**Kick-off memo: four-way pallet shuttle, 1,500 kg**

Our dealers install and look after dense pallet stores, many of them cold. They need a battery vehicle that drives under a stored pallet, lifts it, carries it along its lane, and then goes off at right angles down the main aisle. The dealers repair it themselves, so they must be able to replace wearing parts with standard ones in an ordinary workshop. We expect to build 200 a year. This is a premium product: uptime counts for more than price.

**Load and duty**
- Payload 1,500 kg on 1,200 x 1,000 mm pallets, the 1,200 mm side along the lane. The load's centre may lie 80 mm off the middle in any direction.
- Loaded speed at least 1.0 m/s in a lane and 0.8 m/s in the aisle, with 0.5 m/s² of acceleration.
- Lifting a pallet and changing direction: 3 s each at most.
- 20 pallets an hour, each 30 m loaded and 30 m empty, for 6 hours between charges at our 48 V docks.
- 400,000 pallets before the drives need an overhaul.
- Works at -25 °C.

**The rack, which is fixed**
- Lane rails: 882 mm between inner faces.
- Aisle rails: each has a guide lip on its inner side, 1,014 mm between lips, notched and flared at crossings.
- The tops of lane rails and lips stand 17 mm above the aisle's running surface.
- Stored pallets have their undersides 195 mm above the lane rails. Keep 15 mm clear, both when passing beneath and when carrying.
- The transfer lift takes 1,350 mm along the lane and 400 kg of empty vehicle.
- Nothing may stand out beyond a pallet's 1,200 mm sides.

**Safety**
- People are fenced out. The vehicle must still notice obstacles ahead in all four directions.
- If power fails at rated speed, it must stop a full load within 1.2 m.
- A dead vehicle must be recoverable from either end of a lane.

Processes and suppliers are open.

The designer's answer:

## What the load does to a low vehicle

I allow 340 kg for the vehicle, so 1,840 kg rolls. With rolling resistance taken as 2 %, accelerating needs 1,840 x (0.5 + 0.2) = 1,290 N. The pallet lift raises payload and a deck of about 74 kg: 15.4 kN. A direction change lifts nearly everything, about 9 kN at each end with a centred load.

The height is tight. The deck must pass under 195 mm with 15 mm to spare, then rise far enough to carry the pallet 15 mm clear. A deck 176 mm above the lane rail with a 40 mm stroke gives 19 mm and 21 mm.

## Main choices

| Question | Chosen | Rejected, and why |
|---|---|---|
| Change of direction | Two wheel sets, one of which moves up and down | Wheels that steer through 90° would still have to climb the 17 mm between the rails |
| Lane wheels | Eight of 110 mm | Four of 110 mm would carry up to 568 kg each on tyres rated 450 kg. Four of 150 mm at the same axle height would put the deck at 196 mm |
| Lifting | Motors with eccentrics and cams | Hydraulics at 150 bar need only 1,030 mm² of piston, but valves must hold the load and the oil thickens at -25 °C |
| Travel | One motor for both sets | A second motor, drive and brake would stand idle half the time |
| Chassis | Six flat plates, dowelled and screwed | A welded box of 1,078 x 866 mm would have to be bored in one piece after welding |

## One 40 mm stroke, used twice

Four aisle wheels of 150 mm sit on two frames at the ends. Each frame travels 40 mm: 23 mm to reach the aisle rail, then 17 mm to lift the lane wheels clear. Two eccentrics of 20 mm throw drive it through rollers in slotted plates.

The deck rises on four cams, also of 20 mm throw. Both lifts stop at dead centre, where the load puts no torque on the motor.

| Axis | Needed | Available |
|---|---|---|
| Pallet lift | 15.4 kN x 21.1 mm = 325 N m | 2.4 x 100 x 0.88 x 2 x 0.97 = 410 N m |
| Wheel change, load 80 mm toward one end | 10.1 kN x 20 mm = 202 N m | gearbox limit 160 x 2 x 0.97 = 310 N m |
| Lane travel | 1,290 N x 0.055 m = 71 N m | 49 N m rated, 146 N m peak |
| Aisle travel | 1,290 N x 0.075 m = 97 N m | 68 N m rated, 203 N m peak |

At 3,000 rpm and 200:1 a half turn takes 2 s. The lift pinion's tooth force is 325 / 0.057 = 5.7 kN, or 6.1 kN radially, against the gearbox's 7 kN. This pinion overhangs its partition, so a 20 mm strut braces that plate against the side plate. Pinions and lift gear are case-hardened. I estimate 500,000 full pallets for them, still to be tested.

## One motor, two gauges

A 1,500 W servo motor drives a gearbox with two outputs. The 11.5:1 output turns a cross shaft, from which chains reach all eight lane wheels. The 16:1 output reaches the moving frames through telescopic universal shafts, and one chain on each frame joins its two wheels. Top speeds are 1.50 and 1.47 m/s; loaded, I limit them to 1.2 and 1.0 m/s. Whichever set stands on a rail moves the vehicle.

## Wheels that overhang

The worst aisle wheel carries 590 kg at rest, on a tyre rated 650 kg. Its tread lies 64.5 mm outside the lifting roller, so one guide carriage takes 5.8 kN x 64.5 mm = 374 N m against 991 N m static. With a centred load the outer wheel bearing sees 4.5 kN x 96 / 37 = 11.7 kN. A spherical roller bearing of 64 kN then lasts about 25,000 hours at full speed.

A lane wheel normally carries up to about 290 kg.

## Staying between the rails

Eight steel rollers guide the shuttle, four inside the lane rails and four inside the aisle lips. The play is 2.5 mm a side in the lane and 1.5 mm in the aisle. Conical pin heads under the rollers lead them in during a change. The lane rollers pass only 4 mm above the lane rails when the shuttle drives in the aisle.

## Pieces and processes at 200 a year

No piece justifies tooling of its own, so every mechanical piece we make is cut, folded, turned or milled from stock.

| Family | Material | Process and what it asks |
|---|---|---|
| Cover | DC01, 3 mm | Laser and folding; bevels of 7 mm, so that two bends fit a narrow die |
| Deck beams and bars | S355 | Sawn and welded; roller seats machined after welding |
| Chassis plates, lift frames | S355, 10 and 12 mm | Laser-cut flat, then bored, tapped and milled |
| Floor, guards | DC01, 2 and 1.5 mm | Laser; guards folded |
| Wheel cores, housings | C45 | Turned |
| Axles, eccentric discs, roller pins | 42CrMo4 | Turned, the discs' teeth hobbed; axle seats and pin journals ground |
| Cams, slot plates, pinions, lift gear | 16MnCr5 | Machined, case-hardened, ground |
| Guide blocks, post holders | Aluminium 6061 | Sawn and milled |
| Chain rollers and slides | Acetal | Turned; laser-cut |

Motors, gearboxes, bearings, chains, sprockets, tyres, rollers and profile rails are bought.

## Power, stopping and wiring

The battery holds 48 V x 30 Ah = 1,440 Wh. Each pallet costs (1,840 + 340) kg x 0.2 m/s² x 30 m = 13 kJ of rolling, and about 4 kJ for starts and lifting. At 75 % efficiency and 20 an hour that is 126 W. With 80 W allowed for controls and brakes, six hours take about 1,240 Wh. Two contacts under the floor take 25 A at the 48 V docks; their place still has to be matched to the docks' contacts.

The spring brake alone slows a full load in the lane at 8 x 11.5 / 0.055 / 1,840 = 0.91 m/s². From 1.2 m/s that is 0.8 m, plus 0.1 m for the brake to close.

Two laser sensors on each face report to a safety controller. Rubber bumpers and a stop button are on both the front and the rear face: at the rear alone, they would leave the shuttle pushing on after a bump at the front. The front pair costs 60 mm of length, and a lead along the deck puts it in the same stop circuit. The drives' supply runs in the right duct, and the sensor leads from the front in the left. Leads to the deck lie in loops long enough for it to be lifted off.

## Building and repairing

1. Dowel and screw the chassis; fit lane axles, drives, camshafts and chains.
2. Build the lift frames on the bench, wheels included. There an anvil under each axle keeps the pressing force out of the bearings.
3. Slide the frames in and lower the rails into their carriages.
4. Draw on the lane wheels by the thread in each axle.
5. Fit the wired floor from below and the battery from above, then lower the deck onto its posts.

For service, eight screws under the raised skirt free the deck. An aisle tyre costs more work, because its frame has to come out.

## Against the brief

| Target | Verdict |
|---|---|
| 1,500 kg, 80 mm off centre | Partly met, and still to be tested: aisle tyres carry 590 of 650 kg at rest, but braking in the aisle with a tall load can exceed the rating, which the tyre maker must also confirm. They need a higher rating, to be worked out for the tallest load; a wider tyre may cost length |
| 1.0 and 0.8 m/s; 0.5 m/s² | Met: 1.2 and 1.0 m/s; peak torque is twice the need |
| 3 s per lift or change | Met: 2 s at full speed leaves 1 s for the ramps, which lie at dead centre, where the load asks no torque |
| 6 hours | Not shown yet: about 1,240 of 1,440 Wh without the scanners and the battery's heater, for which 200 Wh / 6 h = 33 W is left at most, and less in the cold, which takes capacity. The heater's draw and the capacity at -25 °C have to be worked out, and the battery enlarged if they ask for more; to be tested, above all in the cold |
| 400,000 pallets | Estimate 500,000 for the pallet lift's gears; they and the other drives are to be tested |
| -25 °C | Cold grease, sealed bearings, battery heater; to be tested |
| 15 mm clear of pallets | Beneath: met, 19 mm. Carrying: 21 mm before tyres and deck give; to be tested |
| Length 1,350 mm | Met as drawn: 1,255 mm over the bumpers at both ends. The couplings, which must reach past them, and wider aisle tyres still have to fit in the 95 mm left |
| Within the pallet's long sides | Met under a centred pallet: 970 mm wide, 15 mm inside each. How far off the middle a pallet may stand has to be worked out along with the narrower deck |
| 400 kg | About 340 kg estimated without scanners and couplings; to be weighed with them |
| Obstacles in four directions | Partly met: the lasers see spots, so a small object between two beams is missed. Each face needs a scanner that covers its full width; one that fits and bears -25 °C has to be found |
| Stop in 1.2 m | 0.9 m calculated; to be tested |
| Recovery | Partly met: on its lane wheels it can be towed from either end, with tow eyes and a brake-release socket at each, but somebody must reach it to hook on and plug in. Missed if it dies in the middle of a wheel change or a pallet lift. Each end needs a coupling that a second shuttle engages by itself and that feeds brakes and lifts and resets the stop relay, so that nobody enters the lane. How to free a lift whose motor, drive or controller has failed must be worked out |
| Workshop repair, standard parts | Partly met: bearings, chains and track rollers are standard and tyres are bought, but cams, slot plates, gears, chain slides and tensioner rollers are our own spares; aisle tyres take extra work. Can the dealers accept this if we stock those spares? |

Weak spots I still have to cure or keep in check:
- The 970 mm body leaves the rack only 15 mm of pallet a side to support. The rack is fixed, so before release our deck must become narrower above the lane wheels, and the side bars, cams and guide posts that stand there must move inward with it; how far has to be worked out with the rack's designer, from the rack's supports and the worst-placed pallet.
- A lane wheel whose neighbour crosses a rail gap may briefly carry 568 kg, above its tyre's 450 kg. The lane tyres therefore need a higher rating too, to be agreed with their maker.
- The sides have neither a bumper nor a stop button: they have only 15 mm to spare and rely on the scanners and on the stop buttons at both ends. The risk assessment has to show whether that is enough; if not, the body must give up width for contact strips.
- The camshaft chain has no tensioner. As it wears, the rear cams are set in phase again at their clamping hub.

The model that follows has none of these changes yet. Its release waits for the narrower deck, the scanners, the couplings, a way to free a failed lift, the tyres of both wheel sets, the battery's sum for the cold, the risk assessment of the sides, the match with the docks, the tests named above and the dealers' answer on spares.

design.py (build123d, millimetres) builds the pieces and their assembly, and ends with product, the parts list, where each made piece names the folder of its shop programs. Its other words: bodies: what moves as one, the first standing still; joins: how the copies of a body hold; joints: a tree, each at 0 in the pose drawn; loops: pins that close a linkage; couples: gears, screws, belts and cables; followers: pushed along until they touch; rolls: how it runs on the floor; cables: drawn only; order: each copy with the way it comes from, and how far; show: about six seconds of the product at work; along: threaded on before the wire is fixed; carries: the load of its use; yearly: how many are made in a year; spec: the ratings, loads, sizes and flows of such a product; drives: what moves each axis; tools: tool points with their payload; tolerances: datums, sizes and fits that matter, by piece. Part 1 of 5:

FILE: design.py
"""Four-way pallet shuttle for 1,500 kg: eight lane wheels on the chassis, four aisle wheels on two lift frames, and a cover that rises as the deck."""
import math
from collections import defaultdict

from build123d import *


# x runs along the aisle, y along the lane. The shuttle stands on its aisle wheels, deck down, wheel change at mid-stroke.
PAYLOAD_KG = 1500
EMPTY_KG = 340
THROW = 20  # of eccentrics and cams: both lifts have a stroke of 40

# Cover
LENGTH, WIDTH, TOP_Z, SKIRT_Z = 1135, 970, 190, 26
SKIN = 3
BEVEL = 7  # not 6: its two bends lie 8.2 apart, and the narrowest die, 12 wide, asks for 7.5
BEND_R = 2  # each bevel is two bends of 45 degrees with this inside radius
CORNER = 12  # a square post closes each corner, welded and ground flush
AISLE_ARCH_W, AISLE_ARCH_Z = 176, 173
LANE_ARCH_W, LANE_ARCH_Z = 248, 126
ARCH_R, ARCH_FOOT_R = 22, 18
LINER_T, LINER_W, LINER_CROWN = 8, 24, 8  # the plate behind each arch gives it its depth
PANEL_Z, BUMPER_Z = 128, 58  # controls lie on the rear face, bumpers and a stop button on front and rear; the sides stay flush for the lane rails
PANEL_X = {"antenna": 35, "lamp": 76, "reset": 104, "stop": 140}
PANEL_HOLE, BUMPER_X, BUMPER_L, BUMPER_W, BUMPER_STUD_PITCH, BUMPER_GLAND = 16.3, 85, 150, 30, 110, 12
BUMPER_H, BUMPER_STUD_L = 60, 26  # it stands out beyond the pallet and the stop button
BUMPER_BAR_T, STAY_Y, STAY_Z = 15, 528, 168  # a bar and two stays lead a bump into the deck's frame; the stays' inner edges clear the raised lift frame
MAIN_SWITCH = dict(x=-50, size=69, boss=52, screws=55)
RESCUE_SOCKET = dict(x=-125, size=50, boss=30, screws=38)
POWER_Z, POWER_DEPTH, POWER_BOSS_H = 112, 32, 10  # of both: height of the middle, depth behind the skirt, and how far they stand out


# Wheels: diameter, width, recess diameter at the face and at its floor, recess depth, cap diameter and height
AISLE_WHEEL = dict(d=150, width=42, mouth=100, floor=90, recess=6, cap_d=55, cap_h=5, bore=30)
LANE_WHEEL = dict(d=110, width=40, mouth=74, floor=66, recess=5, cap_d=40, cap_h=4, bore=25)
TREAD_EDGE = 1.2
TYRE_PRESS, RIM_FLANGE, RIM_FLANGE_PLAY = 0.1, 3, 0.5  # the tyre's steel band, bored H8, is pressed on to the core, up to a flange as high as it is wide
CAP_SEAT_D, CAP_SEAT_DEPTH, CAP_SPIGOT, CAP_POCKET_D, CAP_EDGE_R, CAP_CHAMFER = 36, 9.5, 4, 32, 1.5, 0.8
PRY_SLOT, PRY_DEPTH = (10, 2), 3  # for a screwdriver's blade
AISLE_Z, LANE_Z = 75, 69

# Chains to ISO 606; the axles lie whole and half pitches apart
CHAIN_08B = dict(pitch=12.7, roller=8.51, inner=7.75, link=11.3, pin=4.45, over=17, plate=11.8, waist=9.4, tooth=7.2)
CHAIN_12B = dict(pitch=19.05, roller=12.07, inner=11.68, link=15.62, pin=5.72, over=22.7, plate=16.1, waist=12.9, tooth=11.1)
LANE_TEETH, AISLE_TEETH, CAM_TEETH = 15, 16, 16
LANE_RUN, PAIR_RUN, AISLE_RUN, CAM_RUN = 25.5, 9.5, 43, 21  # pitches between the axles
INNER_Y = LANE_RUN * CHAIN_08B["pitch"]
OUTER_Y = INNER_Y + PAIR_RUN * CHAIN_08B["pitch"]
PAIR_Y = (INNER_Y + OUTER_Y) / 2
AISLE_X = AISLE_RUN * CHAIN_08B["pitch"] / 2
CAM_Y, CAM_Z = CAM_RUN * CHAIN_12B["pitch"] / 2, 124
LANE_SPROCKET_L, LANE_ROWS = 42, (10.6, 31.4)  # length and middles of the tooth rows
AISLE_CHAIN_OUT, CAM_CHAIN_X, CAM_SPROCKET_L = 11, 402, 24
LOCK_D, LOCK_L, LOCK_CIRCLE, LOCK_X, CLAMP_HUB_D = 55, 28, 43, 418, 75  # the rear camshaft's locking assembly, its outer end, and the hub round it
SLIDE, SLIDE_AT, SLIDE_SCREW_X, SLIDE_SCREWS_Y = (53, 410, 3), (373.5, 215), 20, (-175, 0, 175)  # strips under the lane chains' lower runs

# Fits and standard sizes
SLIP, PILOT, SEAT = 0.03, 0.05, 0.01  # off a shaft in a hub, off a spigot; onto a bearing seat
POST_PRESS, CAP_PRESS, PLUG_GRIP = 0.05, 0.06, 0.04  # ground in reamed; turned in turned; a plug's ribs as squeezed
BUSH_PRESS, HEAVY_SEAT = 0.06, 0.02  # onto a wrapped bush, ISO 3547; onto the ground seat of a wheel or a roller bearing
SLEEVE_PLAY = 0.2  # in the sleeve between two inner rings
CHAMFER, LEAD_IN = 0.5, 1
KEY_W, KEY_H, KEY_DEPTH, KEY_HUB = 8, 7, 4, 3.3  # DIN 6885 for shafts of 22 to 30
CIRCLIP = {25: dict(t=1.2, groove=23.9, slot=1.3, lug=4.4, back=3), 30: dict(t=1.5, groove=28.6, slot=1.6, lug=5, back=3.5)}  # DIN 471
BEARING_6205 = dict(name="6205", bore=25, d=52, width=15, rim=33.6)
BEARING_6206 = dict(name="6206", bore=30, d=62, width=16, rim=40.4)
BEARING_4205 = BEARING_6205 | dict(name="4205", width=18)  # two rows, next to an overhung load
BEARING_4206 = BEARING_6206 | dict(name="4206", width=20)
BEARING_22206 = BEARING_6206 | dict(name="22206", width=25, rim=38)  # sealed spherical rollers: 11.7 kN at an aisle wheel gives 25,000 hours
CLEARANCE = {3: 3.4, 4: 4.5, 5: 5.5, 6: 6.6, 8: 9, 10: 11}
COUNTERBORE = {5: (10, 5.5), 6: (11, 6.5)}
PITCH = {3: 0.5, 4: 0.7, 5: 0.8, 6: 1, 8: 1.25, 10: 1.5}
END_SCREW, END_TAP_DEPTH, END_SCREW_HEAD = 10, 20, 22.4  # countersunk, ISO 10642
WASHER_D, WASHER_T, WASHER_RIM, WASHER_BOSS_D = 35, 8, 5, 30  # its boss reaches into a hub cap
ROLLER_BORE, ROLLER_D, ROLLER_L, ROLLER_W, ROLLER_RACE, ROLLER_WASHER = 15, 35, 19, 18, 20, 27.6  # yoke roller NATV15
ROLLER_GAP = (ROLLER_L - ROLLER_W) / 2
PIN_D, PIN_PITCH, PIN_L, PIN_PILOT, PIN_RELIEF = 12, 1.25, 15, 3, (10.2, 2)  # the roller's pin is a shoulder screw M12 x 1.25, whose journal runs on as a pilot
PIN_SEAT_DEPTH, PIN_TAP_DEPTH, PIN_HOLE_DEPTH = 4, 17, 19  # the reamed seat of the pilot, and the thread and core hole under it
PIN_HEAD, PIN_KEY, PIN_KEY_DEPTH, PIN_KEY_HOLE = (24, 2.5), 8, 7, (8.2, 9)  # its head and its hexagon socket, with the hole for the broach
GUIDE_CONE = (34, 23, 5)  # the head of a guide roller's pin: large and small diameter, and height
DOWEL_D, DOWEL_L, DOWEL_DEPTH = 6, 20, 10  # ISO 2338, and its blind hole
CLINCH_HOLE = 8.7  # for a clinch nut M6
SENSOR_D, SENSOR_HOLE, SENSOR_L, SWITCH_L = 12, 12.5, 58, 80  # barrels M12 x 1

# Chassis: six plates, finished flat, then dowelled and screwed together on their milled ends
PLATE, PARTITION_T, FLOOR_T = 12, 10, 2
BASE_Z, LOW_Z, HIGH_Z = 28, 154, 177  # underside, and the two heights of the plates' top edges
SIDE_X, SIDE_END_Y = 421, 539  # inner face and end of a side plate
END_Y, END_MID_Z, END_MID_X = 420, 160, 170  # inner face of an end plate, and its lower middle
LEFT_X, RIGHT_X = -200, 288  # inner faces of the partitions
BRIDGE_X, BRIDGE_Z = 338, 110  # an end plate bridges the outer lane sprockets from here
SIDE_JOINT = dict(screw=6, screws=(121, 143, 165), dowels=(132, 154))  # heights, in the ends of an end plate
PARTITION_JOINT = dict(screw=5, screws=(42, 91, 140), dowels=(62, 120))  # and in those of a partition
JOINT_TAP_DEPTH = 15
STRUT_D, STRUT_L, STRUT_AT = 20, SIDE_X - RIGHT_X - PARTITION_T, (-110, 146)  # it braces the right partition against the side plate, above the pallet lift's pinion
STRUT_SINK_D = 23  # the countersinks of its screws, whose heads lie just under the plates' faces
ACCESS_D, ACCESS_Z, CARDAN_SLOT = 70, 70, (48, 72)
GROMMET_D, GROMMET_Y, GROMMET_Z = 26, 360, 132
TOOLING_Y = 328  # two holes hold a partition down while its ends are milled
FLOOR_SCREWS_Y, FLOOR_SCREWS_X, FLOOR_TAP_DEPTH = (-250, -70, 70, 250), (-150, 20, 190), 10
FLOOR_VENT, FLOOR_VENTS, FLOOR_VENT_PITCH, FLOOR_VENTS_AT = (110, 6), 14, 14, (-20, 335)  # a row of slots beside each mounting plate lets the heat out
TOW_EYE_AT, TOW_EYE_D, TOW_EYE_HOLE = (520, 21), 34, 18  # at both ends of each side plate; a shackle reaches it under the skirt
SKID = (20, 530, 8)  # under each side plate, lower than sensors and charging pads: a forklift takes the shuttle from the side

# Bearing housings: outer and inner bearing, flange, body, and the bolt circle; z = 0 is the face that looks outward
LANE_HOUSING = dict(bearings=(BEARING_4205, BEARING_6205), length=56, nose=0, flange_d=96, flange=10, body_d=64, through=46, circle=80, screw=6, sleeve_d=32)
LARGE_HOUSING = dict(bearings=(BEARING_4206, BEARING_6206), length=62, nose=10, flange_d=108, flange=10, body_d=76, through=56, circle=92, screw=8, sleeve_d=36)
AISLE_HOUSING = LARGE_HOUSING | dict(bearings=(BEARING_22206, BEARING_22206), nose=PLATE)
CAM_HOUSING = dict(bearings=(BEARING_6206,), length=20, nose=0, flange_d=104, flange=10, body_d=72, through=56, circle=88, screw=6)
HOUSING_X = SIDE_X + PLATE + LANE_HOUSING["flange"]  # outer face of the housings on a side plate
LANE_COLLAR_D, AISLE_COLLAR_D, AISLE_COLLAR, AXLE_TAIL = 31, 38, 3, 4
STUB_D, STUB_L, CARDAN_HUB, CARDAN_D = 25, 34, 54, 44  # shaft ends in the universal shafts; from a hub's end to its cross

# Lift frames
RAIL_L, RAIL_W, RAIL_H, GUIDE_H, RAIL_PITCH = 156, 23, 23.6, 40, 30  # profile rail, size 25
CARRIAGE_L, CARRIAGE_BLOCK, CARRIAGE_W, CARRIAGE_PITCH = 114.4, 81, 48, (50, 35)  # its long roller carriage
FRAME_X, FRAME_Y, FRAME_Z0, FRAME_Z1 = SIDE_X - 2, 500, 26, 145  # end, outer face, lower and upper edge
FRAME_PAD = FRAME_Y + GUIDE_H - SIDE_END_Y  # depth of the milled seat of a carriage, whose step is its shoulder
FRAME_NOTCH_X, FRAME_NOTCH_Z = (329, 369), 116  # for the lasers' beams and the pallet sensors' leads
RAIL_X, RAIL_Z = 395, 106
RAIL_PLATE_W, RAIL_PLATE_EDGE, RAIL_PLATE_SCREWS, RAIL_PLATE_TAP_DEPTH = 60, 17, (-60, -20, 20, 60), 12
RAIL_RIB_W, RAIL_RIB_H = 13.5, 3  # the rail's shoulder
SLOT_PLATE_L, SLOT_PLATE_H, SLOT_SCREWS, SLOT_DOWELS = 116, 64, (96, 44), ((-50, 0), (50, 0))
SLOT_W, SLOT_L = ROLLER_D + 0.1, 2 * THROW + ROLLER_D + 4

# Guide rollers: those of the lane run on the lane rails' inner faces, those of the aisle on a lip inside the aisle rails
# The rack has 882 between its lane rails and 1,014 between the lips; lane rails and lips stand 17 above the aisle rails; at each crossing the lips are notched and flared
# At a wheel change the heading puts a lane roller up to 3 off and the stop up to 5; the cone under it and its play take 8.5
LANE_BRACKET_Z, AISLE_BRACKET_X, AISLE_BRACKET_Z = 25.5, 200, 27  # a bracket's underside, where its roller seats
BRACKET_L, BRACKET_W, BRACKET_T, BRACKET_H, BRACKET_FOOT, BRACKET_SCREWS, BRACKET_SCREW_Z = 25, 36, 14, 40, 20, 18, 30

# Spur stages of the three lifts
MODULE, PINION_TEETH, GEAR_TEETH, BACKLASH = 3, 19, 38, 0.15
GEAR_W, PINION_W, PINION_L, PINION_HUB_D, PINION_REACH = 20, 22, 48, 46, 54  # reach: from a gearbox's face to the pinion's end, 2 short of the slot plates
LIFT_Z = 92  # axes of the eccentrics and of all lift gearboxes
PINION_X = MODULE * PINION_TEETH / 2
MESH = MODULE * (PINION_TEETH + GEAR_TEETH) / 2
DISC_X, DISC_COLLAR = PINION_X + MESH, 1
PIN_TURN = 90 / GEAR_TEETH  # the pin lies a quarter pitch off a tooth, so that one disc serves left and right
IDLER_COLLAR_D, IDLER_SPIGOT_D, IDLER_HOLE, BUSH_D, BUSH_OD = 36, 16, 10.5, 25, 28
LIFT_GEAR_HUB_D, LIFT_GEAR_L = 56, 41
DECK_DRIVE_Y = -CAM_Y + math.sqrt(MESH**2 - (CAM_Z - LIFT_Z) ** 2)
DECK_DRIVE_TURN = math.degrees(math.asin((CAM_Z - LIFT_Z) / MESH))
CAM_D, CAM_W, CAM_L, CAM_BOSS_D, CAMSHAFT_D = 86, 18, 21, 36, 30  # the keyway runs clean through the boss
CAMSHAFT_X = HOUSING_X + CAM_L + 0.1
LANE_SHAFT_D, LANE_SHAFT_X, FLANGE_UNIT_PITCH, FLANGE_UNIT_SET_Z = 25, 388, 75, 21

# Chain tensioners: a roller on a stud that is set in a slot
TENSIONER_STUD_D, TENSIONER_RIM, TENSIONER_PLAY, TENSIONER_TAP_DEPTH = 20, (26, 1.5), 0.2, 13
PAIR_TENSIONER = dict(d=30, length=73, at=PAIR_Y, travel=-25)
LANE_TENSIONER = PAIR_TENSIONER | dict(d=50, neck=[(26, 33)], at=55, travel=-32)  # the neck clears the camshaft chain
AISLE_TENSIONER = dict(d=30, length=19, at=205, travel=28)

# Guards of folded sheet
GUARD_T, GUARD_R, GUARD_LIP, GUARD_RELIEF = 1.5, 1.5, 16, 4.5
GUARD_Y, GEAR_GUARD_X, CORNER_GUARD_X = FRAME_Y - PLATE - 3, DISC_X + 64, 333  # they end just short of the lift frame
GUARD_DEPTH = GUARD_Y - END_Y - PLATE
GEAR_GUARD_H, GEAR_GUARD_SCREWS, CORNER_GUARD, CORNER_GUARD_SCREWS, LIP_SCREW = 124, 90, (85, 86), 48, 9.5
GEAR_GUARD_Z = BASE_Z + 1 + GEAR_GUARD_H / 2
CHAIN_GUARD, CHAIN_GUARD_HOLE, CHAIN_GUARD_SCREWS, SPACER_L = (650, 117, 23), 50, ((-172, 58), (0, 75), (172, 58)), 22
CHAIN_GUARD_Z = FRAME_Z1 - CHAIN_GUARD[1] / 2

# Motors and gearboxes: flange, pilot, bolt circle, screw, shaft, lengths of stator, brake and encoder
TRAVEL_MOTOR = dict(flange=110, pilot=95, circle=130, screw=8, shaft=19, reach=35, face=12, stator=122, brake=38, encoder=25)
LIFT_MOTOR = dict(flange=80, pilot=70, circle=90, screw=6, shaft=19, reach=35, face=10, stator=92, brake=34, encoder=22)
MOTOR_KEY_W, MOTOR_KEY_TOP, MOTOR_KEY_Z = 6, 12, 19
TRAVEL_NM, LIFT_NM, OVERLOAD, MOTOR_RPM, EFFICIENCY = 4.8, 2.4, 3, 3000, 0.88
LANE_RATIO, AISLE_RATIO, PLANETARY_RATIO = 11.5, 16, 100
TRAVEL_MOTOR_Y, TRAVEL_MOTOR_Z, TRAVEL_BOX_Y, TRAVEL_BOX_SCREWS = -72, 90, 132, ((42, 45), (42, 135))
CHANGE_BOX = dict(pilot=60, circle=80, screw=6, size=90, motor_back=112, motor_out=58, torque=160)
DECK_BOX = dict(pilot=80, circle=100, screw=8, size=115, length=118, torque=260)

# Deck
BAR_X, BAR_T, BAR_H, BAR_BEVEL = 466, 15, 45, 6  # inner face and section of a side bar, and the bevel that clears the cover's
BAR_Z = TOP_Z - SKIN - BAR_H  # its top is flush with the beams', so that the cover bears on it
BEAM_W, BEAM_H, BEAM_WALL, BEAMS_Y = 50, 30, 3, (290, 460)
STRINGER_W, STRINGER_WALL, STRINGERS_X = 40, 2, (-235, 0, 235)
BEAM_Z = TOP_Z - SKIN - BEAM_H / 2
BAR_Y = BEAMS_Y[1] + BEAM_W / 2
STRINGER_L, BEAM_CABLE_HOLE, VENT = 2 * BEAMS_Y[0] - BEAM_W, 16, 5
FRONT_LEAD_X = (150, 267)  # where the front stop button's lead passes the outer and the inner beams
BEAM_CABLES_X = {"minus": RESCUE_SOCKET["x"], "switched": MAIN_SWITCH["x"] - 16, "battery": MAIN_SWITCH["x"] + 16, "signals": 0, "front": FRONT_LEAD_X[0]}
ROLLER_Z = CAM_Z + CAM_D / 2 - THROW + ROLLER_D / 2
POST_X, POST_Y, POST_D, POST_L, POST_GROOVE, POST_PLAY = 458, 100, 25, 116, 3.2, 0.15
HOLDER_X, HOLDER_W, HOLDER_H, HOLDER_PITCH = 439, 70, 25, 54
HOLDER_SEAT_L, HOLDER_SEAT_DEPTH = HOLDER_W + 4, 0.5  # milled on the welded frame
GUIDE_Z, GUIDE_L, GUIDE_BOSS, GUIDE_DEPTH = 72, 40, 38, 45  # underside and length of a bush; width and depth of the boss round it
GUIDE_BASE, GUIDE_SCREWS, GUIDE_SCREW_Z = (8, 64, 70), 46, 54  # the screws lie below the raised skirt

# Electrics
BATTERY, BATTERY_AT, BATTERY_FEET, BATTERY_FOOT_T = (432, 165, 120), (44, 98), (408, 141), 5
MOUNT, MOUNT_AT, MOUNT_SCREWS = (202, 148, 5), (183, 305), (100, 136)
MOUNT_Z = BASE_Z + MOUNT[2]
DRIVE, DRIVES_X, DRIVE_LUGS = (44, 124, 84), (108, 158, 208, 258), 136
SWITCHGEAR = {"Fuse holder": (166, 250, 0, 72), "Minus post": (100, 256, 90, 36), "Contactor": (249, 260, 0, 60),
              "Safety relay": (262, 330, 90, 82), "Converter": (158, 335, 0, 100)}  # x, y, turn, distance between the screws
BOARD, BOARD_AT, BOARD_SCREWS, STANDOFF_L = (140, 90, 1.6), (158, 335), (128, 78), 50
BOARD_Z = MOUNT_Z + STANDOFF_L
SOCKETS = {"front switch": (-25, 37), "rear switch": (-12.5, 37), "deck switch": (0, 37), "rail sensor 1": (12.5, 37), "rail sensor 2": (25, 37),
           "rear edge": (-60, 14), "rear gap": (-60, 5), "front edge": (-60, -4), "front gap": (-60, -13), "precharge": (5, 6), "charge": (5, -3),
           "CAN": (-48, -37), "code reader": (-31, -37), "battery": (-14, -37), "lamp": (3, -37), "safety": (22, -37), "24 V": (46, -37), "antenna": (46, 7)}
DUCT, DUCT_L, DUCT_Z, DUCT_SCREWS = 25, 370, 164, 200
FLOOR_UNITS = {"Code reader": ((26, -40), (74, 40, 42)), "Charge fuse": ((88, -40), (40, 24, 26)), "Charge relay": ((137, -40), (44, 36, 40)),
               "Charging block": ((224, -40), (120, 40, 20)), "Precharge unit": ((225, 399), (90, 32, 35)), "Brake chopper": ((-95, -228), (120, 56, 35)),
               "Safety controller": ((-95, 227), (140, 68, 36))}  # place and size
UNIT_SCREW, PAD, PAD_PITCH = 7, (24, 22, 6), 44  # from a unit's end to its thread; the two charging pads
RAIL_SENSORS = ((336, 100), (336, 270))
BRAKE_SOCKETS, BRAKE_SOCKET_L, FRONT_RESET = ((-160, -400), (-160, 400)), 30, (-186, -400)  # in the floor, where a hand reaches them between the rails from either end
PROUD, FRAME_SWITCH_Y, DECK_SWITCH_X = 6, FRAME_Y - PLATE - 1.5, BAR_X - 1.5  # the sensors' faces
END_LASER, FRAME_SWITCH, SIDE_LASER, DECK_SWITCH = (355, 144), (-340, 126), (273, 113), (0, 146)  # each face has two lasers, one in each arch
PALLET_LEADS = (326, 150)  # their hole in an end plate
PALLET_SENSOR, PALLET_SENSOR_SCREWS, PALLET_SENSOR_BACK = (11, 31, 20), 25.4, 16  # miniature block: sizes, and its two M3 behind the lens
PALLET_SENSOR_X, PALLET_SENSOR_Y = 361, 541  # their seat and their lenses, beside the front right and the rear left aisle wheel
PALLET_SENSORS = {"edge": (102, 55), "gap": (52, 15)}  # height and slant: up through the arch to the pallet's edge, and ahead to the next pallet
PALLET_SENSOR_SLOT = 2.6  # for its upper screw: a sensor is aimed by 3 degrees either way
SENSOR_BRACKET, SENSOR_BRACKET_Z, SENSOR_BRACKET_SCREWS = (56, 38, 102), 79, ((-15, 15), (15, 15))  # its screws as they lie on the rail plate
CLIP_T = 1.2  # two P-clips take the pull of the deck's leads, on the rear end plate and on the right partition
SIGNAL_CLIP, POWER_CLIP = dict(at=(215, 148), d=10, screw=13), dict(at=(305, 134), d=16, screw=16)

X, Y, Z = Vector(1, 0, 0), Vector(0, 1, 0), Vector(0, 0, 1)
UP = (Align.CENTER, Align.CENTER, Align.MIN)
DOWN = (Align.CENTER, Align.CENTER, Align.MAX)
OPPOSITE = Rot(0, 0, 180)


# ---- Sketches and outlines that several pieces share


def at(point, z_way=Z, x_way=None):
    """The place whose z and x axes point these ways."""
    return Plane(origin=point, z_dir=z_way, x_dir=x_way).location


def stepped(start, *steps, bore=False, chamfer=CHAMFER):
    """The (diameter, z) outline of a shaft or bore that runs up from start in steps of (diameter, end), with every outside corner chamfered except at small steps."""
    sign, points = (1 if bore else -1), []
    for k, (d, end) in enumerate(steps):
        for z, way, other in ((start, 1, k - 1), (end, -1, k + 1)):
            drop = (steps[other][0] - d) * sign if 0 <= other < len(steps) else math.inf
            corner = [(d + sign * 2 * chamfer, z), (d, z + way * chamfer)] if drop > 4 * chamfer else [(d, z)]
            points += corner[::way]
        start = end
    return points


def section(outside, inside=None):
    """Half the section of a turned piece, between its outside and its bore."""
    back = inside[::-1] if inside else [(0, outside[-1][1]), (0, outside[0][1])]
    with BuildSketch(Plane.XZ) as half:
        Polygon(*[(d / 2, z) for d, z in outside + back], align=None)
    return half.sketch


def plate_outline(*corners, radius=4):
    """A flat outline whose corners (x, y) are rounded; a corner (x, y, r) has its own radius."""
    with BuildSketch() as outline:
        Polygon(*[c[:2] for c in corners], align=None)
        for r in {c[2] if len(c) > 2 else radius for c in corners} - {0}:
            fillet([v for v in outline.vertices() if any(math.dist((v.X, v.Y), c[:2]) < 0.01 for c in corners if (c[2] if len(c) > 2 else radius) == r)], r)
    return outline.sketch


def mirrored(half):
    """The right half of an outline, from bottom to top, and its mirror image."""
    return half + [(-c[0], *c[1:]) for c in reversed(half)]


def bolt_circle(x, y, d, turn=45):
    return [(x + d / 2 * math.cos(math.radians(turn + 90 * k)), y + d / 2 * math.sin(math.radians(turn + 90 * k))) for k in range(4)]


def grid(x, y, dx, dy):
    return [(x + i * dx / 2, y + j * dy / 2) for i in (-1, 1) for j in (-1, 1)]


def lugs(x, y, turn, pitch):
    return [(x + s * pitch / 2 * math.cos(math.radians(turn)), y + s * pitch / 2 * math.sin(math.radians(turn))) for s in (-1, 1)]


def circles(holes):
    """A sketch of holes, given as {diameter: [(x, y), ...]}."""
    with BuildSketch() as pattern:
        for d, centres in holes.items():
            with Locations(*centres):
                Circle(d / 2)
    return pattern.sketch


def tapped_hole(d, depth, pitch=None):
    """A blind thread down from z = 0, with its core hole three pitches deeper and the drill's point."""
    pitch = pitch or PITCH[d]
    core, floor = d - pitch, -depth - 3 * pitch
    with BuildPart() as hole:
        revolve(section([(core, floor), (core, -depth), (d, -depth), (d, 0)], [(0, floor - core / 2 / math.tan(math.radians(70))), (0, 0)]), Axis.Z)
    return hole.part


def dowel_hole():
    """Reamed down from z = 0, with the drill's point."""
    with BuildPart() as hole:
        revolve(section([(DOWEL_D, -DOWEL_DEPTH), (DOWEL_D, 0)], [(0, -DOWEL_DEPTH - DOWEL_D / 2 / math.tan(math.radians(70))), (0, 0)]), Axis.Z)
    return hole.part


def pin_seat():
    """The reamed seat and the thread for a roller's pin, down from z = 0."""
    core, cone = PIN_D - PIN_PITCH, (ROLLER_BORE - PIN_D) / 2 / math.tan(math.radians(70))
    with BuildPart() as hole:
        revolve(section([(core, -PIN_HOLE_DEPTH), (core, -PIN_TAP_DEPTH), (PIN_D, -PIN_TAP_DEPTH), (PIN_D, -PIN_SEAT_DEPTH - cone), (ROLLER_BORE, -PIN_SEAT_DEPTH),
                         (ROLLER_BORE, -CHAMFER), (ROLLER_BORE + 2 * CHAMFER, 0)]), Axis.Z)
    return hole.part


def plate_bores(holes, thickness=PLATE):
    """Seats through a flat plate, with a lead-in at each face."""
    with BuildPart() as bores:
        for d, centres in holes.items():
            bore = revolve(section(stepped(-thickness / 2, (d, thickness / 2), bore=True)), Axis.Z, mode=Mode.PRIVATE)
            with Locations(*centres):
                add(bore)
    return bores.part


def keyseat(d, z0, z1):
    """The keyway in a shaft of diameter d along z, on its +x side."""
    with BuildSketch(Plane.YZ.offset(d / 2 - KEY_DEPTH)) as seat:
        with Locations((0, (z0 + z1) / 2)):
            SlotOverall(z1 - z0, KEY_W, rotation=90)
    return seat.sketch


def keyway(d):
    """The keyway through a hub, on its +x side."""
    with BuildSketch() as way:
        Rectangle(d / 2 + KEY_HUB, KEY_W, align=(Align.MIN, Align.CENTER))
    return way.sketch


def toothed(edges, teeth):
    """One tooth's edges, patterned round z into a face."""
    return Face(Wire([edge.rotate(Axis.Z, 360 * k / teeth) for k in range(teeth) for edge in edges]))


def gear_teeth(teeth):
    """Involute teeth of 20 degrees with a tooth on +x, rounded at the root as a hob leaves them."""
    pressure, r = math.radians(20), MODULE * teeth / 2
    base, tip, root = r * math.cos(pressure), r + MODULE, r - 1.25 * MODULE
    involute = lambda a: math.tan(a) - a
    half = lambda at: (math.pi * MODULE / 2 - BACKLASH) / (2 * r) + involute(pressure) - involute(math.acos(min(base / at, 1)))
    polar = lambda at, a: (at * math.cos(a), at * math.sin(a))
    form = max(base, root + 0.55 * MODULE)
    flank = [(at, half(at)) for at in (tip, (tip + r) / 2, r, (r + form) / 2, form)]
    foot = (root, half(form) + 0.38 * MODULE / root)
    knee = (root + 0.15 * MODULE, half(form) + 0.13 * MODULE / root)
    sides = [[polar(at, s * off) for at, off in flank + [knee, foot]] for s in (-1, 1)]
    tooth = [Edge.make_three_point_arc(*side[i:i + 3]) for side in sides for i in (0, 2, 4)]
    tooth += [Edge.make_line(sides[0][0], sides[1][0]), Edge.make_line(sides[1][-1], polar(root, 2 * math.pi / teeth - foot[1]))]
    return toothed(tooth, teeth)


def pitch_radius(chain, teeth):
    return chain["pitch"] / 2 / math.sin(math.pi / teeth)


def tensioner_z(teeth, z, tensioner):
    """Height of a tensioner that just touches a new chain's upper run, at the start of its travel."""
    return z + pitch_radius(CHAIN_08B, teeth) - math.copysign((CHAIN_08B["plate"] + tensioner["d"] + 0.2) / 2, tensioner["travel"])


def tensioner_slots(tensioner, z):
    with BuildSketch() as slots:
        with Locations(*[(s * tensioner["at"], z + tensioner["travel"] / 2) for s in (-1, 1)]):
            SlotCenterToCenter(abs(tensioner["travel"]), CLEARANCE[8], rotation=90)
    return slots.sketch


LANE_TENSIONER_Z, PAIR_TENSIONER_Z = [tensioner_z(LANE_TEETH, LANE_Z, tensioner) for tensioner in (LANE_TENSIONER, PAIR_TENSIONER)]
AISLE_TENSIONER_Z = tensioner_z(AISLE_TEETH, AISLE_Z, AISLE_TENSIONER)


def bracket_notches(along, z):
    """Room in a plate's lower edge for the feet of its two roller brackets."""
    with BuildSketch() as notches:
        with Locations((-along, z), (along, z)):
            RectangleRounded(BRACKET_W + 2, 2 * BRACKET_FOOT + 2, 2)
    return notches.sketch


def bracket_taps(along, z):
    return [(s * along + t * BRACKET_SCREWS / 2, z + BRACKET_SCREW_Z) for s in (-1, 1) for t in (-1, 1)]


# ---- Cover and deck


def skin_section(half):
    """The folded sheet across the cover: top, two bevels and two skirts."""
    slant = SKIN * math.tan(math.radians(22.5))
    right = [(half - BEVEL - slant, TOP_Z - SKIN, BEND_R), (half - SKIN, TOP_Z - BEVEL - slant, BEND_R), (half - SKIN, SKIRT_Z, 0),
             (half, SKIRT_Z, 0), (half, TOP_Z - BEVEL, BEND_R + SKIN), (half - BEVEL, TOP_Z, BEND_R + SKIN)]
    return plate_outline(*mirrored(right))


def arch(width, top):
    foot = width / 2 + 2 * ARCH_FOOT_R
    return plate_outline(*mirrored([(foot, SKIRT_Z - 1, 0), (foot, SKIRT_Z, 0), (width / 2, SKIRT_Z, ARCH_FOOT_R), (width / 2, top, ARCH_R)]))


BUMPER_HOLES = {BUMPER_GLAND + 0.5: [s * BUMPER_X for s in (-1, 1)], CLEARANCE[6]: [s * BUMPER_X + t * BUMPER_STUD_PITCH / 2 for s in (-1, 1) for t in (-1, 1)]}


def rear_holes():
    """Holes for controls and bumpers in the rear skirt, as (along it, height)."""
    return {PANEL_HOLE: [(x, PANEL_Z) for x in PANEL_X.values()], **{d: [(x, BUMPER_Z) for x in along] for d, along in BUMPER_HOLES.items()},
            CLEARANCE[5]: [p for unit in (MAIN_SWITCH, RESCUE_SOCKET) for p in grid(unit["x"], POWER_Z, unit["screws"], unit["screws"])],
            **{unit["boss"] + 0.6: [(unit["x"], POWER_Z)] for unit in (MAIN_SWITCH, RESCUE_SOCKET)}}


def front_holes():
    """Holes for stop button and bumpers in the front skirt."""
    return {PANEL_HOLE: [(PANEL_X["stop"], PANEL_Z)], **{d: [(x, BUMPER_Z) for x in along] for d, along in BUMPER_HOLES.items()}}


def make_cover():
    with BuildPart() as cover:
        extrude(Plane.XZ * skin_section(WIDTH / 2), LENGTH / 2 - CORNER, both=True)
        extrude(Plane.YZ * skin_section(LENGTH / 2), WIDTH / 2 - CORNER, both=True)
        for s in (-1, 1):
            extrude(Plane.XZ * Pos(s * AISLE_X, 0) * arch(AISLE_ARCH_W, AISLE_ARCH_Z), LENGTH, both=True, mode=Mode.SUBTRACT)
            extrude(Plane.YZ * Pos(s * PAIR_Y, 0) * arch(LANE_ARCH_W, LANE_ARCH_Z), WIDTH, both=True, mode=Mode.SUBTRACT)
        extrude(Plane.XZ * circles(rear_holes()), LENGTH, dir=Y, mode=Mode.SUBTRACT)
        extrude(Plane.XZ * circles(front_holes()), LENGTH, dir=-Y, mode=Mode.SUBTRACT)
    return cover.part


def make_corner_post():
    """Its outer corner lies on the z axis; the bevels of the cover run on over it."""
    with BuildPart() as post:
        with BuildSketch():
            Polygon((-CORNER, -CORNER), (0, -CORNER), (0, -BEVEL), (-BEVEL, 0), (-CORNER, 0), align=None)
        extrude(amount=TOP_Z - SKIRT_Z)
        for way in (X, Y):
            split(bisect_by=Plane(origin=Z * (TOP_Z - SKIRT_Z - BEVEL), z_dir=way + Z), keep=Keep.BOTTOM)
    return post.part


def liner_outline(width, top):
    side = width / 2 + LINER_W
    return plate_outline(*mirrored([(width / 2, top, ARCH_R), (width / 2, SKIRT_Z, ARCH_FOOT_R), (side, SKIRT_Z, 1), (side, top + LINER_CROWN, ARCH_R)]))


def make_aisle_arch_liner():
    with BuildPart() as liner:
        extrude(liner_outline(AISLE_ARCH_W, AISLE_ARCH_Z), LINER_T, dir=Z)
    return liner.part


def make_lane_arch_liner():
    with BuildPart() as liner:
        extrude(liner_outline(LANE_ARCH_W, LANE_ARCH_Z), LINER_T, dir=Z)
    return liner.part


BUMPER_BAR_X = AISLE_X - AISLE_ARCH_W / 2 - LINER_W


def make_bumper_bar():
    """Along x, between the liners of one end's arches; it lies on the skirt with z = 0."""
    with BuildPart() as bar:
        Box(2 * BUMPER_BAR_X, BUMPER_W, BUMPER_BAR_T, align=UP)
        extrude(circles({d: [(x, 0) for x in along] for d, along in BUMPER_HOLES.items()}), BUMPER_BAR_T, mode=Mode.SUBTRACT)
    return bar.part


def bumper_stay_blank():
    """A knee: its leg stands on a liner and reaches down to the bar, and its arm runs under the cover to the outer cross beam."""
    back, top, foot = LENGTH / 2 - SKIN - LINER_T, TOP_Z - SKIN, BUMPER_Z - BUMPER_W / 2
    return plate_outline((BAR_Y, STAY_Z, 0), (STAY_Y, STAY_Z, 6), (STAY_Y, foot), (back, foot, 0), (back, top), (BAR_Y, top, 0))


def make_bumper_stay():
    with BuildPart() as stay:
        extrude(bumper_stay_blank(), PLATE / 2, both=True)
    return stay.part


HOLDER_SCREWS_Y = [s * POST_Y + t * HOLDER_PITCH / 2 for s in (-1, 1) for t in (-1, 1)]
HOLDER_TAP_DEPTH = 18
BAR_PINS = [Location((-BAR_T / 2, s * CAM_Y, ROLLER_Z - BAR_Z), (0, -90, 0)) for s in (-1, 1)]


def make_side_bar():
    """Along y, with its underside on z = 0; the rollers lie on its -x face."""
    with BuildPart() as bar:
        Box(BAR_T, 2 * BAR_Y, BAR_H, align=UP)
        chamfer(bar.edges().group_by(Axis.Z)[-1].sort_by(Axis.X)[-1], BAR_BEVEL)
        with Locations(*BAR_PINS):
            add(pin_seat(), mode=Mode.SUBTRACT)
        with Locations(*[Location((0, y, 0), (180, 0, 0)) for y in HOLDER_SCREWS_Y]):
            add(tapped_hole(8, HOLDER_TAP_DEPTH), mode=Mode.SUBTRACT)
        with GridLocations(0, 2 * POST_Y, 1, 2):
            Box(BAR_T, HOLDER_SEAT_L, HOLDER_SEAT_DEPTH, align=UP, mode=Mode.SUBTRACT)
    return bar.part


def tube_section(width, wall):
    with BuildSketch(Plane.YZ) as tube:
        RectangleRounded(width, BEAM_H, 2 * wall)
        RectangleRounded(width - 2 * wall, BEAM_H - 2 * wall, wall, mode=Mode.SUBTRACT)
    return tube.sketch


def make_cross_beam():
    with BuildPart() as beam:
        extrude(tube_section(BEAM_W, BEAM_WALL), BAR_X, both=True)
        with Locations(Plane.XZ):
            Hole(VENT / 2)  # vent for welding and coating, on the neutral axis
        with Locations(*[Location((x, 0, 0), (90, 0, 0)) for x in FRONT_LEAD_X]):
            Hole(BEAM_CABLE_HOLE / 2)  # all three beams are drilled alike; the lead uses one hole in each
    return beam.part


def make_cable_beam():
    """The rear cross beam, which the deck's leads pass through."""
    with BuildPart() as beam:
        extrude(tube_section(BEAM_W, BEAM_WALL), BAR_X, both=True)
        with Locations(*[Location((x, 0, 0), (90, 0, 0)) for x in BEAM_CABLES_X.values()]):
            Hole(BEAM_CABLE_HOLE / 2)
    return beam.part


def make_stringer():
    with BuildPart() as stringer:
        extrude(tube_section(STRINGER_W, STRINGER_WALL), STRINGER_L / 2, both=True)
        Cylinder(VENT / 2, BEAM_H, align=DOWN, mode=Mode.SUBTRACT)  # vent for welding and coating
    return stringer.part


POST_OUTSIDE = stepped(0, (POST_D - POST_PLAY, POST_GROOVE), (CIRCLIP[25]["groove"], POST_GROOVE + CIRCLIP[25]["slot"]),
                       (POST_D - POST_PLAY, POST_L - HOLDER_H), (POST_D + POST_PRESS, POST_L))


def make_guide_post():
    with BuildPart() as post:
        revolve(section(POST_OUTSIDE), Axis.Z)
    return post.part


HOLDER_SCREWS = [(BAR_X + BAR_T / 2 - POST_X, s * HOLDER_PITCH / 2) for s in (-1, 1)]


def make_post_holder():
    """About the post's axis, with its top on z = 0."""
    with BuildPart() as holder:
        with Locations((HOLDER_X - POST_X, 0)):
            Box(BAR_X + BAR_T - HOLDER_X, HOLDER_W, HOLDER_H, align=(Align.MIN, Align.CENTER, Align.MAX))
        CounterSinkHole(POST_D / 2, POST_D / 2 + CHAMFER, counter_sink_angle=90)
        with Locations(*HOLDER_SCREWS):
            Hole(CLEARANCE[8] / 2)
    return holder.part


GUIDE_BACK = SIDE_X + PLATE - POST_X
GUIDE_HEADS = [Location((GUIDE_BACK + GUIDE_BASE[0], s * GUIDE_SCREWS / 2, GUIDE_SCREW_Z - GUIDE_Z - GUIDE_L), (0, 90, 0)) for s in (-1, 1)]


def make_guide_block():
    """About the post's axis, with its top on z = 0. With these blocks unscrewed, the deck is slung by hooks in its four aisle arches and lifts off."""
    with BuildPart() as block:
        with Locations((GUIDE_BACK, 0)):
            Box(*GUIDE_BASE, align=(Align.MIN, Align.CENTER, Align.MAX))
            Box(GUIDE_DEPTH, GUIDE_BOSS, GUIDE_L, align=(Align.MIN, Align.CENTER, Align.MAX))
        CounterSinkHole(BUSH_OD / 2, BUSH_OD / 2 + CHAMFER, counter_sink_angle=90)
        with Locations(*GUIDE_HEADS):
            Hole(CLEARANCE[8] / 2)
    return block.part


# ---- Chassis: each plate lies flat, with its height along y. Its blank is cut first; bores, dowel holes and ends are machined after it

SIDE_MID_X, END_MID_Y = SIDE_X + PLATE / 2, END_Y + PLATE / 2
LEFT_MID_X, RIGHT_MID_X = LEFT_X - PARTITION_T / 2, RIGHT_X + PARTITION_T / 2
EAR_Y = BEAMS_Y[0] - BEAM_W / 2 - 4  # between the deck's cross beams the plates rise to 10 under the lowered cover, which keeps fingers out
LANE_AXLES_Y = (-OUTER_Y, -INNER_Y, INNER_Y, OUTER_Y)

SIDE_BORES = {LANE_HOUSING["body_d"]: [(y, LANE_Z) for y in LANE_AXLES_Y], CAM_HOUSING["body_d"]: [(s * CAM_Y, CAM_Z) for s in (-1, 1)]}
SIDE_TAPS = {6: [p for y in LANE_AXLES_Y for p in bolt_circle(y, LANE_Z, LANE_HOUSING["circle"])] + [p for s in (-1, 1) for p in bolt_circle(s * CAM_Y, CAM_Z, CAM_HOUSING["circle"])],
             8: [(s * POST_Y + t * GUIDE_SCREWS / 2, GUIDE_SCREW_Z) for s in (-1, 1) for t in (-1, 1)] + bracket_taps(PAIR_Y, LANE_BRACKET_Z)}
SIDE_HOLES = {CLEARANCE[SIDE_JOINT["screw"]]: [(s * END_MID_Y, z) for s in (-1, 1) for z in SIDE_JOINT["screws"]]}
SIDE_REAMED = {DOWEL_D: [(s * END_MID_Y, z) for s in (-1, 1) for z in SIDE_JOINT["dowels"]]}
SIDE_END_TAPS = [RAIL_Z + z for z in RAIL_PLATE_SCREWS]  # M6, for the rail plates


def side_plate_blank():
    """Its top edge is notched for the deck's cross beams, and a tow eye hangs under each end."""
    notches = [(BAR_Y + 4, END_Y + PLATE), (2 * BEAMS_Y[0] - EAR_Y, EAR_Y)]
    top = [corner for far, near in notches for corner in ((far, HIGH_Z), (far, LOW_Z), (near, LOW_Z), (near, HIGH_Z))]
    with BuildSketch() as blank:
        add(plate_outline(*mirrored([(SIDE_END_Y, BASE_Z, 0), (SIDE_END_Y, HIGH_Z, 0), *top])))
        add(circles({TOW_EYE_D: mirrored([TOW_EYE_AT])}))
        add(circles({TOW_EYE_HOLE: mirrored([TOW_EYE_AT])}), mode=Mode.SUBTRACT)
        add(tensioner_slots(LANE_TENSIONER, LANE_TENSIONER_Z), mode=Mode.SUBTRACT)
        add(tensioner_slots(PAIR_TENSIONER, PAIR_TENSIONER_Z), mode=Mode.SUBTRACT)
        add(bracket_notches(PAIR_Y, LANE_BRACKET_Z), mode=Mode.SUBTRACT)
        add(circles({ACCESS_D: [(0, ACCESS_Z)], SENSOR_HOLE: [*mirrored([SIDE_LASER]), DECK_SWITCH]}), mode=Mode.SUBTRACT)  # the lane shaft goes in through the largest
    return blank.sketch


def floor_taps(along):
    """Blind threads up into the lower edge of a flat plate."""
    return [Location((u, BASE_Z, 0), (90, 0, 0)) * tapped_hole(5, FLOOR_TAP_DEPTH) for u in along]


def in_both_ends(half, heights, hole):
    return [Location((s * half, z, 0), (0, 90 * s, 0)) * hole for s in (-1, 1) for z in heights]


def joint_holes(half, joint):
    return in_both_ends(half, joint["screws"], tapped_hole(joint["screw"], JOINT_TAP_DEPTH)) + in_both_ends(half, joint["dowels"], dowel_hole())


def strut_hole(face_z):
    """Through a flat plate, countersunk in the face at this height."""
    hole_d = CLEARANCE[END_SCREW]
    with BuildPart() as hole:
        revolve(section([(hole_d, -PLATE), (hole_d, (hole_d - STRUT_SINK_D) / 2), (STRUT_SINK_D, 0)]), Axis.Z)
    return at((*STRUT_AT, face_z), Z * face_z) * hole.part


def make_side_plate():
    with BuildPart() as plate:
        extrude(side_plate_blank(), PLATE / 2, both=True)
        add(plate_bores(SIDE_BORES), mode=Mode.SUBTRACT)
        for holes in (SIDE_TAPS, SIDE_HOLES, SIDE_REAMED):
            extrude(circles(holes), PLATE, both=True, mode=Mode.SUBTRACT)
        add(strut_hole(PLATE / 2), mode=Mode.SUBTRACT)
        add(in_both_ends(SIDE_END_Y, SIDE_END_TAPS, tapped_hole(6, RAIL_PLATE_TAP_DEPTH)), mode=Mode.SUBTRACT)
        add(floor_taps(FLOOR_SCREWS_Y), mode=Mode.SUBTRACT)
    return plate.part


END_BORES = {LARGE_HOUSING["body_d"]: [(s * DISC_X, LIFT_Z) for s in (-1, 1)], CHANGE_BOX["pilot"]: [(PINION_X, LIFT_Z)]}
END_TAPS = {8: [p for s in (-1, 1) for p in bolt_circle(s * DISC_X, LIFT_Z, LARGE_HOUSING["circle"])], 4: [(SIGNAL_CLIP["at"][0], SIGNAL_CLIP["at"][1] - SIGNAL_CLIP["screw"])],
            5: grid(0, GEAR_GUARD_Z, 2 * (GEAR_GUARD_X + GUARD_T + LIP_SCREW), GEAR_GUARD_SCREWS) + grid(0, LANE_Z, 2 * (CORNER_GUARD_X - LIP_SCREW), CORNER_GUARD_SCREWS)}
END_REAMED = {IDLER_SPIGOT_D: [(-PINION_X, LIFT_Z)], DOWEL_D: [(x, z) for x in (LEFT_MID_X, RIGHT_MID_X) for z in PARTITION_JOINT["dowels"]]}
END_HOLES = {CLEARANCE[6]: bolt_circle(PINION_X, LIFT_Z, CHANGE_BOX["circle"]),
             CLEARANCE[PARTITION_JOINT["screw"]]: [(x, z) for x in (LEFT_MID_X, RIGHT_MID_X) for z in PARTITION_JOINT["screws"]]}


def end_plate_blank():
    with BuildSketch() as blank:
        add(plate_outline(*mirrored([(BRIDGE_X, BASE_Z), (BRIDGE_X, BRIDGE_Z, 8), (SIDE_X, BRIDGE_Z, 0), (SIDE_X, HIGH_Z, 0), (END_MID_X + 30, HIGH_Z, 10), (END_MID_X, END_MID_Z, 10)])))
        with Locations((-AISLE_X, AISLE_Z)):
            SlotOverall(CARDAN_SLOT[1], CARDAN_SLOT[0], rotation=90, mode=Mode.SUBTRACT)
        add(circles({SENSOR_HOLE: [*mirrored([END_LASER, PALLET_LEADS]), FRAME_SWITCH]}), mode=Mode.SUBTRACT)
    return blank.sketch

def make_end_plate():
    with BuildPart() as plate:
        extrude(end_plate_blank(), PLATE / 2, both=True)
        add(plate_bores(END_BORES), mode=Mode.SUBTRACT)
        for holes in (END_TAPS, END_HOLES, END_REAMED):
            extrude(circles(holes), PLATE, both=True, mode=Mode.SUBTRACT)
        add(joint_holes(SIDE_X, SIDE_JOINT), mode=Mode.SUBTRACT)
        add(floor_taps(FLOOR_SCREWS_X), mode=Mode.SUBTRACT)
    return plate.part


DUCT_TAPS = [(s * DUCT_SCREWS / 2, DUCT_Z) for s in (-1, 1)]
GROMMETS = [(s * GROMMET_Y, GROMMET_Z) for s in (-1, 1)]
TOOLING_HOLES = [(s * TOOLING_Y, GROMMET_Z) for s in (-1, 1)]
LEFT_BORES = {TRAVEL_MOTOR["pilot"]: [(TRAVEL_MOTOR_Y, TRAVEL_MOTOR_Z)]}
LEFT_TAPS = {4: DUCT_TAPS}
LEFT_HOLES = {CLEARANCE[5]: TOOLING_HOLES, CLEARANCE[8]: bolt_circle(TRAVEL_MOTOR_Y, TRAVEL_MOTOR_Z, TRAVEL_MOTOR["circle"]) + list(TRAVEL_BOX_SCREWS)}
RIGHT_BORES = {CAM_HOUSING["body_d"]: [(s * CAM_Y, CAM_Z) for s in (-1, 1)], DECK_BOX["pilot"]: [(DECK_DRIVE_Y, LIFT_Z)]}
RIGHT_TAPS = {4: DUCT_TAPS + [(POWER_CLIP["at"][0], POWER_CLIP["at"][1] - POWER_CLIP["screw"])],
              6: bolt_circle(-CAM_Y, CAM_Z, CAM_HOUSING["circle"], 45 - DECK_DRIVE_TURN) + bolt_circle(CAM_Y, CAM_Z, CAM_HOUSING["circle"]),
              8: [(s * FLANGE_UNIT_PITCH / 2, LANE_Z) for s in (-1, 1)]}
RIGHT_HOLES = {CLEARANCE[5]: TOOLING_HOLES, CLEARANCE[8]: bolt_circle(DECK_DRIVE_Y, LIFT_Z, DECK_BOX["circle"], 45 - DECK_DRIVE_TURN)}
PARTITION_FLOOR_SCREWS = (-350, -180, 10, 180, 350)


def partition_blank(passages, windows):
    with BuildSketch() as blank:
        add(plate_outline(*mirrored([(END_Y, BASE_Z, 0), (END_Y, LOW_Z, 0), (EAR_Y, LOW_Z, 2), (EAR_Y, HIGH_Z, 10)])))
        add(circles({32: [(0, LANE_Z)], GROMMET_D: GROMMETS, **passages}), mode=Mode.SUBTRACT)
        for y, z, length, height in windows + [(-335, 80, 110, 56), (335, 80, 110, 56)]:
            with Locations((y, z)):
                RectangleRounded(length, height, 14, mode=Mode.SUBTRACT)
    return blank.sketch


def left_partition_blank():
    return partition_blank({40: [(s * CAM_Y, CAM_Z) for s in (-1, 1)]}, [(115, 96, 100, 88), (-205, 70, 100, 40), (222, 70, 70, 40)])


def right_partition_blank():
    return partition_blank({}, [(100, 96, 84, 88), (0, 128, 76, 46), (-220, 58, 70, 30), (215, 62, 90, 32)])


def make_left_partition():
    with BuildPart() as plate:
        extrude(left_partition_blank(), PARTITION_T / 2, both=True)
        add(plate_bores(LEFT_BORES, PARTITION_T), mode=Mode.SUBTRACT)
        for holes in (LEFT_TAPS, LEFT_HOLES):
            extrude(circles(holes), PLATE, both=True, mode=Mode.SUBTRACT)
        add(joint_holes(END_Y, PARTITION_JOINT), mode=Mode.SUBTRACT)
        add(floor_taps(PARTITION_FLOOR_SCREWS), mode=Mode.SUBTRACT)
    return plate.part


def make_right_partition():
    with BuildPart() as plate:
        extrude(right_partition_blank(), PARTITION_T / 2, both=True)
        add(plate_bores(RIGHT_BORES, PARTITION_T), mode=Mode.SUBTRACT)
        for holes in (RIGHT_TAPS, RIGHT_HOLES):
            extrude(circles(holes), PLATE, both=True, mode=Mode.SUBTRACT)
        add(strut_hole(-PARTITION_T / 2), mode=Mode.SUBTRACT)
        add(joint_holes(END_Y, PARTITION_JOINT), mode=Mode.SUBTRACT)
        add(floor_taps(PARTITION_FLOOR_SCREWS), mode=Mode.SUBTRACT)
    return plate.part


STRUT_OUTSIDE = stepped(0, (STRUT_D, STRUT_L))


def make_chassis_strut():
    """It keeps the overhung pinion from twisting the partition, so that the teeth bear on their whole width."""
    with BuildPart() as strut:
        revolve(section(STRUT_OUTSIDE), Axis.Z)
        with Locations((0, 0, STRUT_L), Location((0, 0, 0), (180, 0, 0))):
            add(tapped_hole(END_SCREW, END_TAP_DEPTH), mode=Mode.SUBTRACT)
    return strut.part


SKID_SCREWS = [(s * SIDE_MID_X, y) for s in (-1, 1) for y in FLOOR_SCREWS_Y]
FLOOR_SCREWS = [(x, s * END_MID_Y) for s in (-1, 1) for x in FLOOR_SCREWS_X] + [(x, y) for x in (LEFT_MID_X, RIGHT_MID_X) for y in PARTITION_FLOOR_SCREWS]
MOUNT_FEET = [p for s in (-1, 1) for p in grid(MOUNT_AT[0], s * MOUNT_AT[1], *MOUNT_SCREWS)]
UNIT_FEET = [p for place, size in FLOOR_UNITS.values() for p in lugs(*place, 0, size[0] - 2 * UNIT_SCREW)]
SLIDE_FEET = [(s * (SLIDE_AT[0] + SLIDE_SCREW_X), e * SLIDE_AT[1] + y) for s in (-1, 1) for e in (-1, 1) for y in SLIDE_SCREWS_Y]


def floor_blank():
    """Its two tongues guard the wheel change's gears from below; its corners are cut back for the lane guide rollers."""
    edge_x, edge_y, tongue = SIDE_X + PLATE - 0.5, END_Y + PLATE + 1.5, GEAR_GUARD_X + GUARD_T
    roller_x, roller_y = SIDE_X - BRACKET_W / 2 - 1, PAIR_Y - BRACKET_W / 2 - 1
    rear = [(edge_x, roller_y), (roller_x, roller_y), (roller_x, edge_y), (tongue, edge_y), (tongue, GUARD_Y)]
    with BuildSketch() as blank:
        add(plate_outline(*mirrored([(x, -y) for x, y in reversed(rear)] + rear)))
        add(circles({CLEARANCE[5]: SKID_SCREWS + FLOOR_SCREWS + MOUNT_FEET + UNIT_FEET + SLIDE_FEET, CLINCH_HOLE: grid(*BATTERY_AT, *BATTERY_FEET),
                     SENSOR_HOLE: RAIL_SENSORS + BRAKE_SOCKETS, PANEL_HOLE: [FRONT_RESET], 36: [FLOOR_UNITS["Code reader"][0]]}), mode=Mode.SUBTRACT)
        with Locations(FLOOR_UNITS["Charging block"][0]):
            RectangleRounded(PAD_PITCH + PAD[0] + 6, PAD[1] + 6, 3, mode=Mode.SUBTRACT)
        with Locations([(FLOOR_VENTS_AT[0], s * FLOOR_VENTS_AT[1]) for s in (-1, 1)]), GridLocations(FLOOR_VENT_PITCH, 0, FLOOR_VENTS, 1):
            SlotOverall(*FLOOR_VENT, rotation=90, mode=Mode.SUBTRACT)
    return blank.sketch


def make_floor():
    with BuildPart() as floor:
        extrude(floor_blank(), FLOOR_T, dir=Z)
    return floor.part


def make_skid():
    """Along y; it hangs from z = 0."""
    with BuildPart() as skid:
        Box(*SKID, align=DOWN)
        with Locations(*[Location((0, y, -SKID[2]), (180, 0, 0)) for y in FLOOR_SCREWS_Y]):
            CounterBoreHole(CLEARANCE[5] / 2, COUNTERBORE[5][0] / 2, COUNTERBORE[5][1])
    return skid.part


def chain_slide_blank():
    """Its slots let it shrink in a cold store."""
    with BuildSketch() as blank:
        RectangleRounded(*SLIDE[:2], 4)
        with Locations(*[(SLIDE_SCREW_X, y) for y in SLIDE_SCREWS_Y]):
            SlotCenterToCenter(2, CLEARANCE[5], rotation=90, mode=Mode.SUBTRACT)
    return blank.sketch


def make_chain_slide():
    with BuildPart() as strip:
        extrude(chain_slide_blank(), SLIDE[2])
    return strip.part


BRACKET_HEADS = [Location((-BRACKET_T, s * BRACKET_SCREWS / 2, BRACKET_SCREW_Z), (0, -90, 0)) for s in (-1, 1)]


def make_roller_bracket():
    """The guide roller hangs under z = 0. The flange lies on the plate's inner face, x = 0, and the foot in its notch."""
    with BuildPart() as bracket:
        with Locations((-BRACKET_T, 0)):
            Box(BRACKET_T, BRACKET_W, BRACKET_H, align=(Align.MIN, Align.CENTER, Align.MIN))
            Box(BRACKET_L, BRACKET_W, BRACKET_FOOT, align=(Align.MIN, Align.CENTER, Align.MIN))
        with Locations(Rot(180, 0, 0)):
            add(pin_seat(), mode=Mode.SUBTRACT)
        with Locations(*BRACKET_HEADS):
            Hole(CLEARANCE[8] / 2)
    return bracket.part


PIN_THREAD_END = -PIN_PILOT - PIN_RELIEF[1]
FLAT_HEAD = stepped(ROLLER_L, (PIN_HEAD[0], ROLLER_L + PIN_HEAD[1]))[2:]
CONE_HEAD = [(GUIDE_CONE[0], ROLLER_L + CHAMFER), (GUIDE_CONE[1], ROLLER_L + CHAMFER + GUIDE_CONE[2])]


def pin_outside(head, stock=0):
    """The pilot ends short of its seat's floor, so that the head clamps the roller's inner ring on z = 0."""
    journal, relief = ROLLER_BORE - SEAT + stock, PIN_RELIEF[0]
    return [(relief, -PIN_L), (PIN_D, (PIN_D - relief) / 2 - PIN_L), (PIN_D, PIN_THREAD_END), (relief, PIN_THREAD_END), (relief, -PIN_PILOT),
            (journal - stock - 2 * CHAMFER, -PIN_PILOT), (journal, CHAMFER + stock / 2 - PIN_PILOT), (journal, ROLLER_L), (head[0][0], ROLLER_L), *head]


def roller_pin(head):
    """Tightened to 50 N m, it clamps with 25 kN: the ring stays seated up to 115 N m, and a cam roller puts 45 on it."""
    (hole, depth), top = PIN_KEY_HOLE, head[-1][1]
    with BuildPart() as pin:
        revolve(section(pin_outside(head), [(0, -PIN_L), (0, top - depth - hole / 2 / math.tan(math.radians(70))), (hole, top - depth), (hole, top)]), Axis.Z)
        extrude(socket(PIN_KEY + 2 * PILOT, top), -PIN_KEY_DEPTH, mode=Mode.SUBTRACT)
    return pin.part


def make_roller_pin():
    return roller_pin(FLAT_HEAD)


def make_guide_pin():
    """Its conical head leads the roller in past the edge of rail or lip."""
    return roller_pin(CONE_HEAD)


DRIVE_PLATE_TAPS = {5: grid(0, 0, *MOUNT_SCREWS), 4: [p for x in DRIVES_X for p in lugs(x - MOUNT_AT[0], 0, 90, DRIVE_LUGS)]}
SWITCHGEAR_PLATE_TAPS = {5: grid(0, 0, *MOUNT_SCREWS), 4: [p for x, y, *more in SWITCHGEAR.values() for p in lugs(x - MOUNT_AT[0], y - MOUNT_AT[1], *more)],
                         3: grid(BOARD_AT[0] - MOUNT_AT[0], BOARD_AT[1] - MOUNT_AT[1], *BOARD_SCREWS)}


def mounting_blank():
    with BuildSketch() as blank:
        RectangleRounded(*MOUNT[:2], 5)
    return blank.sketch


def make_drive_plate():
    with BuildPart() as plate:
        extrude(mounting_blank(), MOUNT[2])
        extrude(circles(DRIVE_PLATE_TAPS), MOUNT[2], mode=Mode.SUBTRACT)
    return plate.part
